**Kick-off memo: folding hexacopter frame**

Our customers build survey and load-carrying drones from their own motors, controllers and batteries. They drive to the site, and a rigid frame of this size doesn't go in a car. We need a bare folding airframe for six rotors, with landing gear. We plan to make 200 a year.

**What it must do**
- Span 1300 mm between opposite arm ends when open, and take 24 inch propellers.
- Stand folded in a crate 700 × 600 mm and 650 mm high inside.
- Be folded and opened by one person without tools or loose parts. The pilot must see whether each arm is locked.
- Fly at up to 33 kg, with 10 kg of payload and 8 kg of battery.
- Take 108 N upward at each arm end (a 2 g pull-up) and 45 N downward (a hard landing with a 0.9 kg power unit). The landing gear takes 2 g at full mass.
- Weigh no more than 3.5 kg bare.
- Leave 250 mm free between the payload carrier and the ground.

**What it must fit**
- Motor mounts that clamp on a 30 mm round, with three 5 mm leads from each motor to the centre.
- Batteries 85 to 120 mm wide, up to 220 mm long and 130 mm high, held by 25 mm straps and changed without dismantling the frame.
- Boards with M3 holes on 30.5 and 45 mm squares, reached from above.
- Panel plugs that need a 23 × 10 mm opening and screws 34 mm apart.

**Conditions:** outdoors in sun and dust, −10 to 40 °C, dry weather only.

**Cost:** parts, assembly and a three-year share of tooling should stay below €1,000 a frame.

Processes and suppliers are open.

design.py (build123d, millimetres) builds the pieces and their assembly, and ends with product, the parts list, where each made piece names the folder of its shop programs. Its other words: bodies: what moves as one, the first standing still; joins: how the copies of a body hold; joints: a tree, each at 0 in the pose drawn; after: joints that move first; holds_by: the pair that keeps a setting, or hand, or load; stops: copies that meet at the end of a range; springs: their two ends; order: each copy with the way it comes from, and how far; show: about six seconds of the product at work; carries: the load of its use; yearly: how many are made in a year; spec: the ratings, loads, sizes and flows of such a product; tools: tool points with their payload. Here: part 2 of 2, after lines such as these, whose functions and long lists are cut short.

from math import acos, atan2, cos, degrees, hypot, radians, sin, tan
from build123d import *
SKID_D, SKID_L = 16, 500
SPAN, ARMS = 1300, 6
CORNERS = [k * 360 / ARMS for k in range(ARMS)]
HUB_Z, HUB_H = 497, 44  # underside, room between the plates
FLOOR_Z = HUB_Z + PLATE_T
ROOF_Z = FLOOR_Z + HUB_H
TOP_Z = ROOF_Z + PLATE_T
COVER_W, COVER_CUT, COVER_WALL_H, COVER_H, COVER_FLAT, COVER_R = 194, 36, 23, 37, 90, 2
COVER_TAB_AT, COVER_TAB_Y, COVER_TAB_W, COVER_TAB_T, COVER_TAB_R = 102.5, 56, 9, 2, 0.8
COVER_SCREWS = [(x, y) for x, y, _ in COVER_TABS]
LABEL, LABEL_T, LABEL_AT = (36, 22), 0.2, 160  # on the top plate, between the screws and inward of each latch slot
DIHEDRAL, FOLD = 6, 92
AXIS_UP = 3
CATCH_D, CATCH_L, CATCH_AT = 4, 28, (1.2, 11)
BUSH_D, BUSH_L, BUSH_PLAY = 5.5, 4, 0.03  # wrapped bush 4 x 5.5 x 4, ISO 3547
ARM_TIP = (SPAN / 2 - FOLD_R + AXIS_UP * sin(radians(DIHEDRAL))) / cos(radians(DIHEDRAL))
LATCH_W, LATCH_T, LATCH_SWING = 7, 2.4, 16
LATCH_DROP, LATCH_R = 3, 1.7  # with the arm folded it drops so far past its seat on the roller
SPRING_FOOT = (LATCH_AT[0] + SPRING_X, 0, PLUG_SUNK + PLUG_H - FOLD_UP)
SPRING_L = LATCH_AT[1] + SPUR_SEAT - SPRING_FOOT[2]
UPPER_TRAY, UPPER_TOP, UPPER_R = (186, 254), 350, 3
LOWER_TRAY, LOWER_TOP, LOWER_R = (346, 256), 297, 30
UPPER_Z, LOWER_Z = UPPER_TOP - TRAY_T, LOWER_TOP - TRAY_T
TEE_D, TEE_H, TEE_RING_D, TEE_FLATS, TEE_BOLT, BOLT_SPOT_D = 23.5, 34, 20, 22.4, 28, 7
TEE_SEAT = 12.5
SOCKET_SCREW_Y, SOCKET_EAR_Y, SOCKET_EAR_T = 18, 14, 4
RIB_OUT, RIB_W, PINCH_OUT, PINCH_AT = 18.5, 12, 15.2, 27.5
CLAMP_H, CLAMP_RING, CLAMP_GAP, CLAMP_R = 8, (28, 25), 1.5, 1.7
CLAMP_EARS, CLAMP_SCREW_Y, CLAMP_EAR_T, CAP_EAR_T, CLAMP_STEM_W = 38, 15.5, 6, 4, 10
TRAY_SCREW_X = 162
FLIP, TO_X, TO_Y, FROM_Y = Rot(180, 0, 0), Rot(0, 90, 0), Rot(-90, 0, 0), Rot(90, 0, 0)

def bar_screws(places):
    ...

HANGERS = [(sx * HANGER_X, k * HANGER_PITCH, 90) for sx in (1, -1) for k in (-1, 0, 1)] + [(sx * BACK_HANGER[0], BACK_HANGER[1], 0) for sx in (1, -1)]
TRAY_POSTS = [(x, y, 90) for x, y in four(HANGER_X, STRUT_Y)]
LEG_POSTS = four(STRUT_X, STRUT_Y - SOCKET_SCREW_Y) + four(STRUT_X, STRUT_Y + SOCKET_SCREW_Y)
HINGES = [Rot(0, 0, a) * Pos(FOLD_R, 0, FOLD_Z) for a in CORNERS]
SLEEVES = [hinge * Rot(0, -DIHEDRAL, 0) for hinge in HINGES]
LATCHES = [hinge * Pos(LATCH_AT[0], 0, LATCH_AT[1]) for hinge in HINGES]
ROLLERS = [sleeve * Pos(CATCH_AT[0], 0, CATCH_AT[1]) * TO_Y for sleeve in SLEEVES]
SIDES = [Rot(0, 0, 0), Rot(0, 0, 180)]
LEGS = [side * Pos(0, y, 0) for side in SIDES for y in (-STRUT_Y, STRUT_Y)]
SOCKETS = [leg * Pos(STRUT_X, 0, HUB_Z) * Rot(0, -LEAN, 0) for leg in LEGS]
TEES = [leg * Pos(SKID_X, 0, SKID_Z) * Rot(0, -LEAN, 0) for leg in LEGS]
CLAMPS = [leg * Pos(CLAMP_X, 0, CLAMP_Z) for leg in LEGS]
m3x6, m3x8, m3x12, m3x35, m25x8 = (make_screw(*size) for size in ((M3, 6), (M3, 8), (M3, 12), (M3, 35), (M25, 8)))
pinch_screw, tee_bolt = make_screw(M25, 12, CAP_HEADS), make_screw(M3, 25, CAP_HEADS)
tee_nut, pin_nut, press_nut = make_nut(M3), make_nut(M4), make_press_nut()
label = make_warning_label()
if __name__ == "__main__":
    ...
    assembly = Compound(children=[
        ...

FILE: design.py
        *[Pos(x, y, HUB_Z - SOCKET_EAR_T) * FLIP * m3x12 for x, y in LEG_POSTS],  # Socket screw
        *[Pos(x, y, ROOF_Z) * FLIP * press_nut for x, y in COVER_SCREWS],  # Press nut
        *[Pos(x, y, TOP_Z + COVER_TAB_T) * m3x6 for x, y in COVER_SCREWS],  # Cover screw
        *[Rot(0, 0, a) * Pos(LABEL_AT, 0, TOP_Z) * label for a in CORNERS],  # Warning label
        *[Pos(x, y, FLOOR_Z) * m25x8 for x, y in bar_screws(HANGERS)],  # Hanger screw
        *[Pos(x, y, UPPER_Z) * FLIP * m25x8 for x, y in bar_screws(HANGERS)],  # Hanger screw
        *[Pos(x, y, UPPER_TOP) * m25x8 for x, y in bar_screws(TRAY_POSTS)],  # Post screw
        *[Pos(x, y, LOWER_Z) * FLIP * m25x8 for x, y in bar_screws(TRAY_POSTS)],  # Post screw
        *[place * Pos(-PINCH_OUT, RIB_W / 2, -PINCH_AT) * TO_Y * pinch_screw for place in SOCKETS],  # Strut screw
        *[leg * Pos(TRAY_SCREW_X, 0, LOWER_TOP) * m3x8 for leg in LEGS],  # Tray screw
        *[place * Pos(CLAMP_GAP / 2 + CAP_EAR_T, y, 0) * TO_X * pinch_screw for place in CLAMPS for y in (CLAMP_SCREW_Y, -CLAMP_SCREW_Y)],  # Cap screw
        *[place * Pos(-TEE_FLATS / 2, 0, TEE_BOLT) * Rot(0, -90, 0) * tee_bolt for place in TEES],  # Tee bolt
        *[place * Pos(TEE_FLATS / 2, 0, TEE_BOLT) * TO_X * tee_nut for place in TEES],  # Tee nut
        *[place * Pos(0, 0, TEE_SEAT) * m3x8 for place in TEES],  # Skid screw
    ])


# ---------------------------------------------------------------- product

CARBON = "carbon fibre"  # in epoxy; the sheet's fibres lie evenly at 0, 45, 90 and 135 degrees, most of the tubes' lengthwise
ALLOY, STRONG_ALLOY = "aluminium 6061-T6", "aluminium 7075-T6"
PIN_STEEL = "alloy steel 42CrMo4"  # quenched and tempered bar, 30 HRC
BLACK, RED, WEAVE = "#141416 anodised aluminium", "#c4161c anodised aluminium", "#232428 plastic"
UP, DOWN = [0, 0, 1], [0, 0, -1]
MADE = {
    "Bottom plate": (CARBON, WEAVE), "Top plate": (CARBON, WEAVE), "Controller deck": (CARBON, WEAVE),
    "Port panel": (CARBON, WEAVE), "Plain panel": (CARBON, WEAVE), "Upper tray": (CARBON, WEAVE), "Lower tray": (CARBON, WEAVE),
    "Arm": (CARBON, WEAVE), "Strut": (CARBON, WEAVE), "Skid": (CARBON, WEAVE),
    "Root block": (STRONG_ALLOY, BLACK), "Sleeve": (STRONG_ALLOY, BLACK), "Latch": (STRONG_ALLOY, RED), "Hook": (STRONG_ALLOY, BLACK),
    "Spacer post": (ALLOY, RED), "Hanger": (ALLOY, BLACK), "Tray post": (ALLOY, BLACK),
    "Leg socket": (ALLOY, BLACK), "Tray clamp": (ALLOY, BLACK), "Clamp cap": (ALLOY, BLACK), "Tee": (STRONG_ALLOY, BLACK),
    "Fold pin": (PIN_STEEL, "#2a2b2e nickel"),
    "Latch spring": ("stainless steel 304", "stainless steel"),
    "Cover": ("ASA", "#1b1c1f plastic"), "Foot": ("rubber EPDM", "black rubber"),
    "Latch pivot": (PIN_STEEL, "#2a2b2e nickel"), "Roller": (PIN_STEEL, "#2a2b2e nickel"),
}
# Screws that squeeze a tube are tightened lightly, in N m over the patch's drag: sleeve and cap screws 0.25, tee bolts 0.3, strut screws 0.4.
SCREWS = {
    "Top screw": "ISO7380 M3x8", "Bottom screw": "ISO7380 M3x8", "Socket screw": "ISO7380 M3x12", "Cross screw": "ISO7380 M3x35",
    "Cover screw": "ISO7380 M3x6", "Tray screw": "ISO7380 M3x8", "Hanger screw": "ISO7380 M2.5x8", "Post screw": "ISO7380 M2.5x8",
    "Sleeve screw": "ISO4762 M2.5x12", "Strut screw": "ISO4762 M2.5x12", "Cap screw": "ISO4762 M2.5x12",
    "Hook screw": "ISO7380 M2.5x8", "Lock screw": "ISO10642 M3x8", "Spring plug": "ISO4026 M6x4",
    "Tee bolt": "ISO4762 M3x25", "Tee nut": "ISO4032 M3", "Skid screw": "ISO7380 M3x8",
}


def at(place, *point):
    return [round(v, 3) for v in (place * Pos(*point)).position]


def way(place, *direction):
    return [round(v, 5) for v in (place * Pos(*direction)).position - place.position]


def copies(name, first, last=None):
    return [f"{name}-{n}" for n in range(first, (last or first) + 1)]


def put(names, direction=None, travel=30):
    return {"put": names, "from": direction, "travel": travel} if direction else {"put": names}


def arm_unit(n):
    """Block, latch, sleeve and tube are built up on the bench. Pin, ears and pivot are greased; the spring goes in when nothing is loose."""
    hinge, sleeve = HINGES[n - 1], SLEEVES[n - 1]
    left, right = way(hinge, 0, 1, 0), way(hinge, 0, -1, 0)
    return [
        {"group": f"roller {n}", "steps": [put([f"Roller-{n}"]), put([f"Roller bush-{2 * n - 1}"], right, 10), put([f"Roller bush-{2 * n}"], left, 10)]},
        {"group": f"arm {n}", "steps": [
            put([f"Sleeve-{n}"]),
            put([f"@roller {n}"], way(sleeve, -1, 0, 0), 20),
            put([f"Catch pin-{n}"], left, 35),
            put([f"Arm-{n}"], way(sleeve, 1, 0, 0), 40),
            put([f"Cross screw-{n}"], way(sleeve, 0, 0, -1), 40),
            put(copies("Sleeve screw", 2 * n - 1, 2 * n), left),
        ]},
        {"group": f"latch {n}", "steps": [put([f"Hook-{n}"]), put([f"Latch-{n}"], way(hinge, -1, 0, 0), 20), put([f"Hook screw-{n}"], left, 15)]},
        {"group": f"hinge {n}", "steps": [
            put([f"Root block-{n}"]),
            put([f"@latch {n}"], way(hinge, 1, 0, 0), 50),
            put([f"Latch pivot-{n}"], left, 40),
            put([f"@arm {n}"], DOWN, 45),
            put([f"Fold pin-{n}"], right, 45),
            put([f"Pin nut-{n}"], left, 10),
            put([f"Lock screw-{n}"], right, 15),
            put([f"Latch spring-{n}"], DOWN, 45),
            put([f"Spring plug-{n}"], DOWN, 25),
        ]},
    ]


def leg_unit(n):
    """Each strut is clamped in its socket on the bench, where a straight driver reaches the screw."""
    return {"group": f"leg {n}", "steps": [
        put([f"Leg socket-{n}"]),
        put([f"Strut-{n}"], way(TEES[n - 1], 0, 0, -1), 50),
        put([f"Strut screw-{n}"], way(LEGS[n - 1], 0, 1, 0)),
    ]}


def cap_steps(n):
    outward = way(LEGS[n - 1], 1, 0, 0)
    return [put([f"Clamp cap-{n}"], outward), put(copies("Cap screw", 2 * n - 1, 2 * n), outward)]


def skid_steps(n):
    side, tee = SIDES[n - 1], TEES[2 * n - 1]
    fore, aft = way(side, 0, -1, 0), way(side, 0, 1, 0)
    return [
        {"group": f"skid {n}", "steps": [
            put([f"Skid-{n}"]),
            put([f"Tee-{2 * n - 1}"], fore, SKID_L / 2),
            put([f"Tee-{2 * n}"], aft, SKID_L / 2),
            put(copies("Skid screw", 2 * n - 1, 2 * n), way(tee, 0, 0, 1), 35),
            put([f"Foot-{2 * n - 1}"], fore),
            put([f"Foot-{2 * n}"], aft),
        ]},
        put([f"@skid {n}"], way(tee, 0, 0, -1)),
        put(copies("Tee bolt", 2 * n - 1, 2 * n), way(tee, -1, 0, 0)),
        put(copies("Tee nut", 2 * n - 1, 2 * n), way(tee, 1, 0, 0)),
    ]


SIX, FOUR = range(1, ARMS + 1), range(1, 5)
SPRING_TOP = (SPRING_FOOT[0], 0, SPRING_FOOT[2] + SPRING_L)
ROTOR = at(SLEEVES[0], ARM_TIP, 0, AXIS_UP)
HOVER_THRUST = 33 * 9.81 / ARMS  # newtons a rotor, at the greatest take-off mass

product = {
    "name": "Folding hexacopter frame, 1300 mm",
    "yearly": 200,
    "pieces": {
        **{name: {"folder": name.lower().replace(" ", "_"), "material": material, "finish": finish} for name, (material, finish) in MADE.items()},
        **{name: {"bought": size, "finish": "blackened steel"} for name, size in SCREWS.items()},
        "Press nut": {"bought": "CLINCH M3"},  # the knurled, broaching kind, as laminate doesn't flow
        "Pin nut": {"bought": "ISO4032 M4", "finish": "stainless steel"},  # with threadlocker
        "Catch pin": {"bought": f"hardened and ground steel pin {CATCH_D} h6 x {CATCH_L}", "material": "hardened steel, 60 HRC", "finish": "blackened steel", "grams": 2.76},
        "Roller bush": {"bought": f"wrapped composite bush {CATCH_D} x {BUSH_D} x {BUSH_L}", "material": "mild steel strip with sintered bronze and PTFE lining", "finish": "tin-plated steel", "grams": 0.34},
        # It reads: hold the arm up before moving the lever; keep fingers out of the hinge
        "Warning label": {"bought": f"printed self-adhesive label {LABEL[0]} x {LABEL[1]}", "material": "polyester film", "finish": "#f2b90c plastic", "grams": 0.22},
    },
    "bodies": {
        "frame": ["Bottom plate-1"],
        **{f"arm {n}": [f"Sleeve-{n}", f"Arm-{n}", f"Catch pin-{n}", f"Cross screw-{n}", *copies("Sleeve screw", 2 * n - 1, 2 * n)] for n in SIX},
        **{f"roller {n}": [f"Roller-{n}", *copies("Roller bush", 2 * n - 1, 2 * n)] for n in SIX},
        **{f"latch {n}": [f"Hook-{n}", f"Latch-{n}", f"Hook screw-{n}"] for n in SIX},
    },
    "joins": [
        *[[bush, f"Roller-{n}", "press"] for n in SIX for bush in copies("Roller bush", 2 * n - 1, 2 * n)],
        *[[f"Catch pin-{n}", f"Sleeve-{n}", "glue"] for n in SIX],  # retaining compound, which also seals the bare bores
        *[[f"Arm-{n}", f"Sleeve-{n}", "clamp"] for n in SIX],
        *[[f"Press nut-{n}", "Top plate-1", "press"] for n in SIX],
        *[[f"Warning label-{n}", "Top plate-1", "glue"] for n in SIX],
        *[[f"Strut-{n}", f"{grip}-{n}", "clamp"] for n in FOUR for grip in ("Leg socket", "Tray clamp")],
        *[[f"Foot-{n}", f"Skid-{(n + 1) // 2}", "press"] for n in FOUR],
    ],
    "joints": [
        # The latch is lifted only to fold an arm; on the way up the roller lifts it by its ramp
        *[{"name": f"fold {n}", "type": "hinge", "on": "frame", "moves": f"arm {n}", "at": at(hinge, 0, 0, 0), "axis": way(hinge, 0, 1, 0), "range": [0, FOLD],
           "after": {f"release {n}": LATCH_SWING}, "holds_by": [f"Hook-{n}", f"Roller-{n}"]} for n, hinge in zip(SIX, HINGES)],
        # The latch can be lifted at any time; only its drop to the stop needs the roller out of the way
        *[{"name": f"release {n}", "type": "hinge", "on": "frame", "moves": f"latch {n}", "at": at(place, 0, 0, 0), "axis": way(place, 0, -1, 0), "range": [-LATCH_DROP, LATCH_SWING],
           "after": {f"fold {n}": FOLD}} for n, place in zip(SIX, LATCHES)],
        *[{"name": f"roll {n}", "type": "hinge", "on": f"arm {n}", "moves": f"roller {n}", "at": at(place, 0, 0, 0), "axis": way(place, 0, 0, 1)} for n, place in zip(SIX, ROLLERS)],
    ],
    "stops": [
        *[{"joint": f"fold {n}", "at": end, "between": [f"Sleeve-{n}", f"Root block-{n}"]} for n in SIX for end in (0, FOLD)],
        *[{"joint": f"release {n}", "at": end, "between": [f"Latch-{n}", stop]} for n in SIX for end, stop in ((-LATCH_DROP, f"Root block-{n}"), (LATCH_SWING, "Top plate-1"))],
    ],
    "springs": [{"copy": f"Latch spring-{n}", "from": ["frame", at(hinge, *SPRING_FOOT)], "to": [f"latch {n}", at(hinge, *SPRING_TOP)]} for n, hinge in zip(SIX, HINGES)],
    # The frame is sold bare: motors, leads, boards and battery are the buyer's, so there is no supply rail and no cable.
    "order": [
        *[step for n in SIX for step in arm_unit(n)],
        *[leg_unit(n) for n in FOUR],
        put(["Bottom plate-1"]),
        *[put([f"@leg {n}"], DOWN) for n in FOUR],
        put(copies("Spacer post", 1, 12), UP),
        put(copies("Socket screw", 1, 8) + copies("Bottom screw", 25, 28), DOWN, 15),
        put(copies("Hanger", 1, 8), DOWN),
        put(copies("Hanger screw", 1, 16), UP),
        *[put([f"@hinge {n}"], UP, 50) for n in SIX],
        put(copies("Bottom screw", 1, 24), DOWN),
        put(copies("Port panel", 1, 2) + copies("Plain panel", 1, 4), UP, 50),
        {"group": "top", "steps": [put(["Top plate-1"]), put(copies("Press nut", 1, 6), DOWN)]},
        put(["@top"], UP),
        put(["Controller deck-1"], UP),
        put(copies("Top screw", 1, 48), UP),
        {"group": "tray", "steps": [put(["Upper tray-1"]), put(copies("Tray post", 1, 4), DOWN), put(copies("Post screw", 1, 8), UP)]},
        put(["@tray"], DOWN),
        put(copies("Hanger screw", 17, 32), DOWN),
        {"group": "lower tray", "steps": [put(["Lower tray-1"]), put(copies("Tray clamp", 1, 4), DOWN), put(copies("Tray screw", 1, 4), UP)]},
        put(["@lower tray"], DOWN, 80),
        put(copies("Post screw", 9, 16), DOWN),
        *[step for n in FOUR for step in cap_steps(n)],
        *skid_steps(1),
        *skid_steps(2),
        put(["Cover-1"], UP),
        put(copies("Cover screw", 1, 6), UP),
        put(copies("Warning label", 1, 6), UP),
    ],
    "show": [
        {"move": {f"release {n}": LATCH_SWING for n in SIX}, "seconds": 0.5},
        {"move": {f"fold {n}": FOLD for n in SIX}, "seconds": 2},
        {"move": {f"release {n}": -LATCH_DROP for n in SIX}, "seconds": 0.5},
        {"move": {f"release {n}": LATCH_SWING for n in SIX}, "seconds": 0.5},
        {"move": {f"fold {n}": 0 for n in SIX}, "seconds": 2},
        {"move": {f"release {n}": 0 for n in SIX}, "seconds": 0.5},
    ],
    "tools": [{"on": "Lower tray-1", "at": [0, 0, LOWER_TOP], "payload_kg": 10}],
    "carries": [{"on": ["Lower tray-1"], "newtons": 98}, {"on": ["Upper tray-1"], "newtons": 78}],  # 10 kg of payload, 8 kg of battery (12S, 30 Ah)
    "spec": {
        "grams": 3100,
        "size": [SPAN, None, TOP_Z + COVER_H],
        "loads": [
            {"on": "Arm-1", "newtons": round(2 * HOVER_THRUST), "way": UP, "at": ROTOR},  # a 2 g pull-up
            {"on": "Arm-1", "newtons": 45, "way": DOWN, "at": ROTOR},  # a 0.9 kg power unit in a 5 g landing
        ],
    },
}
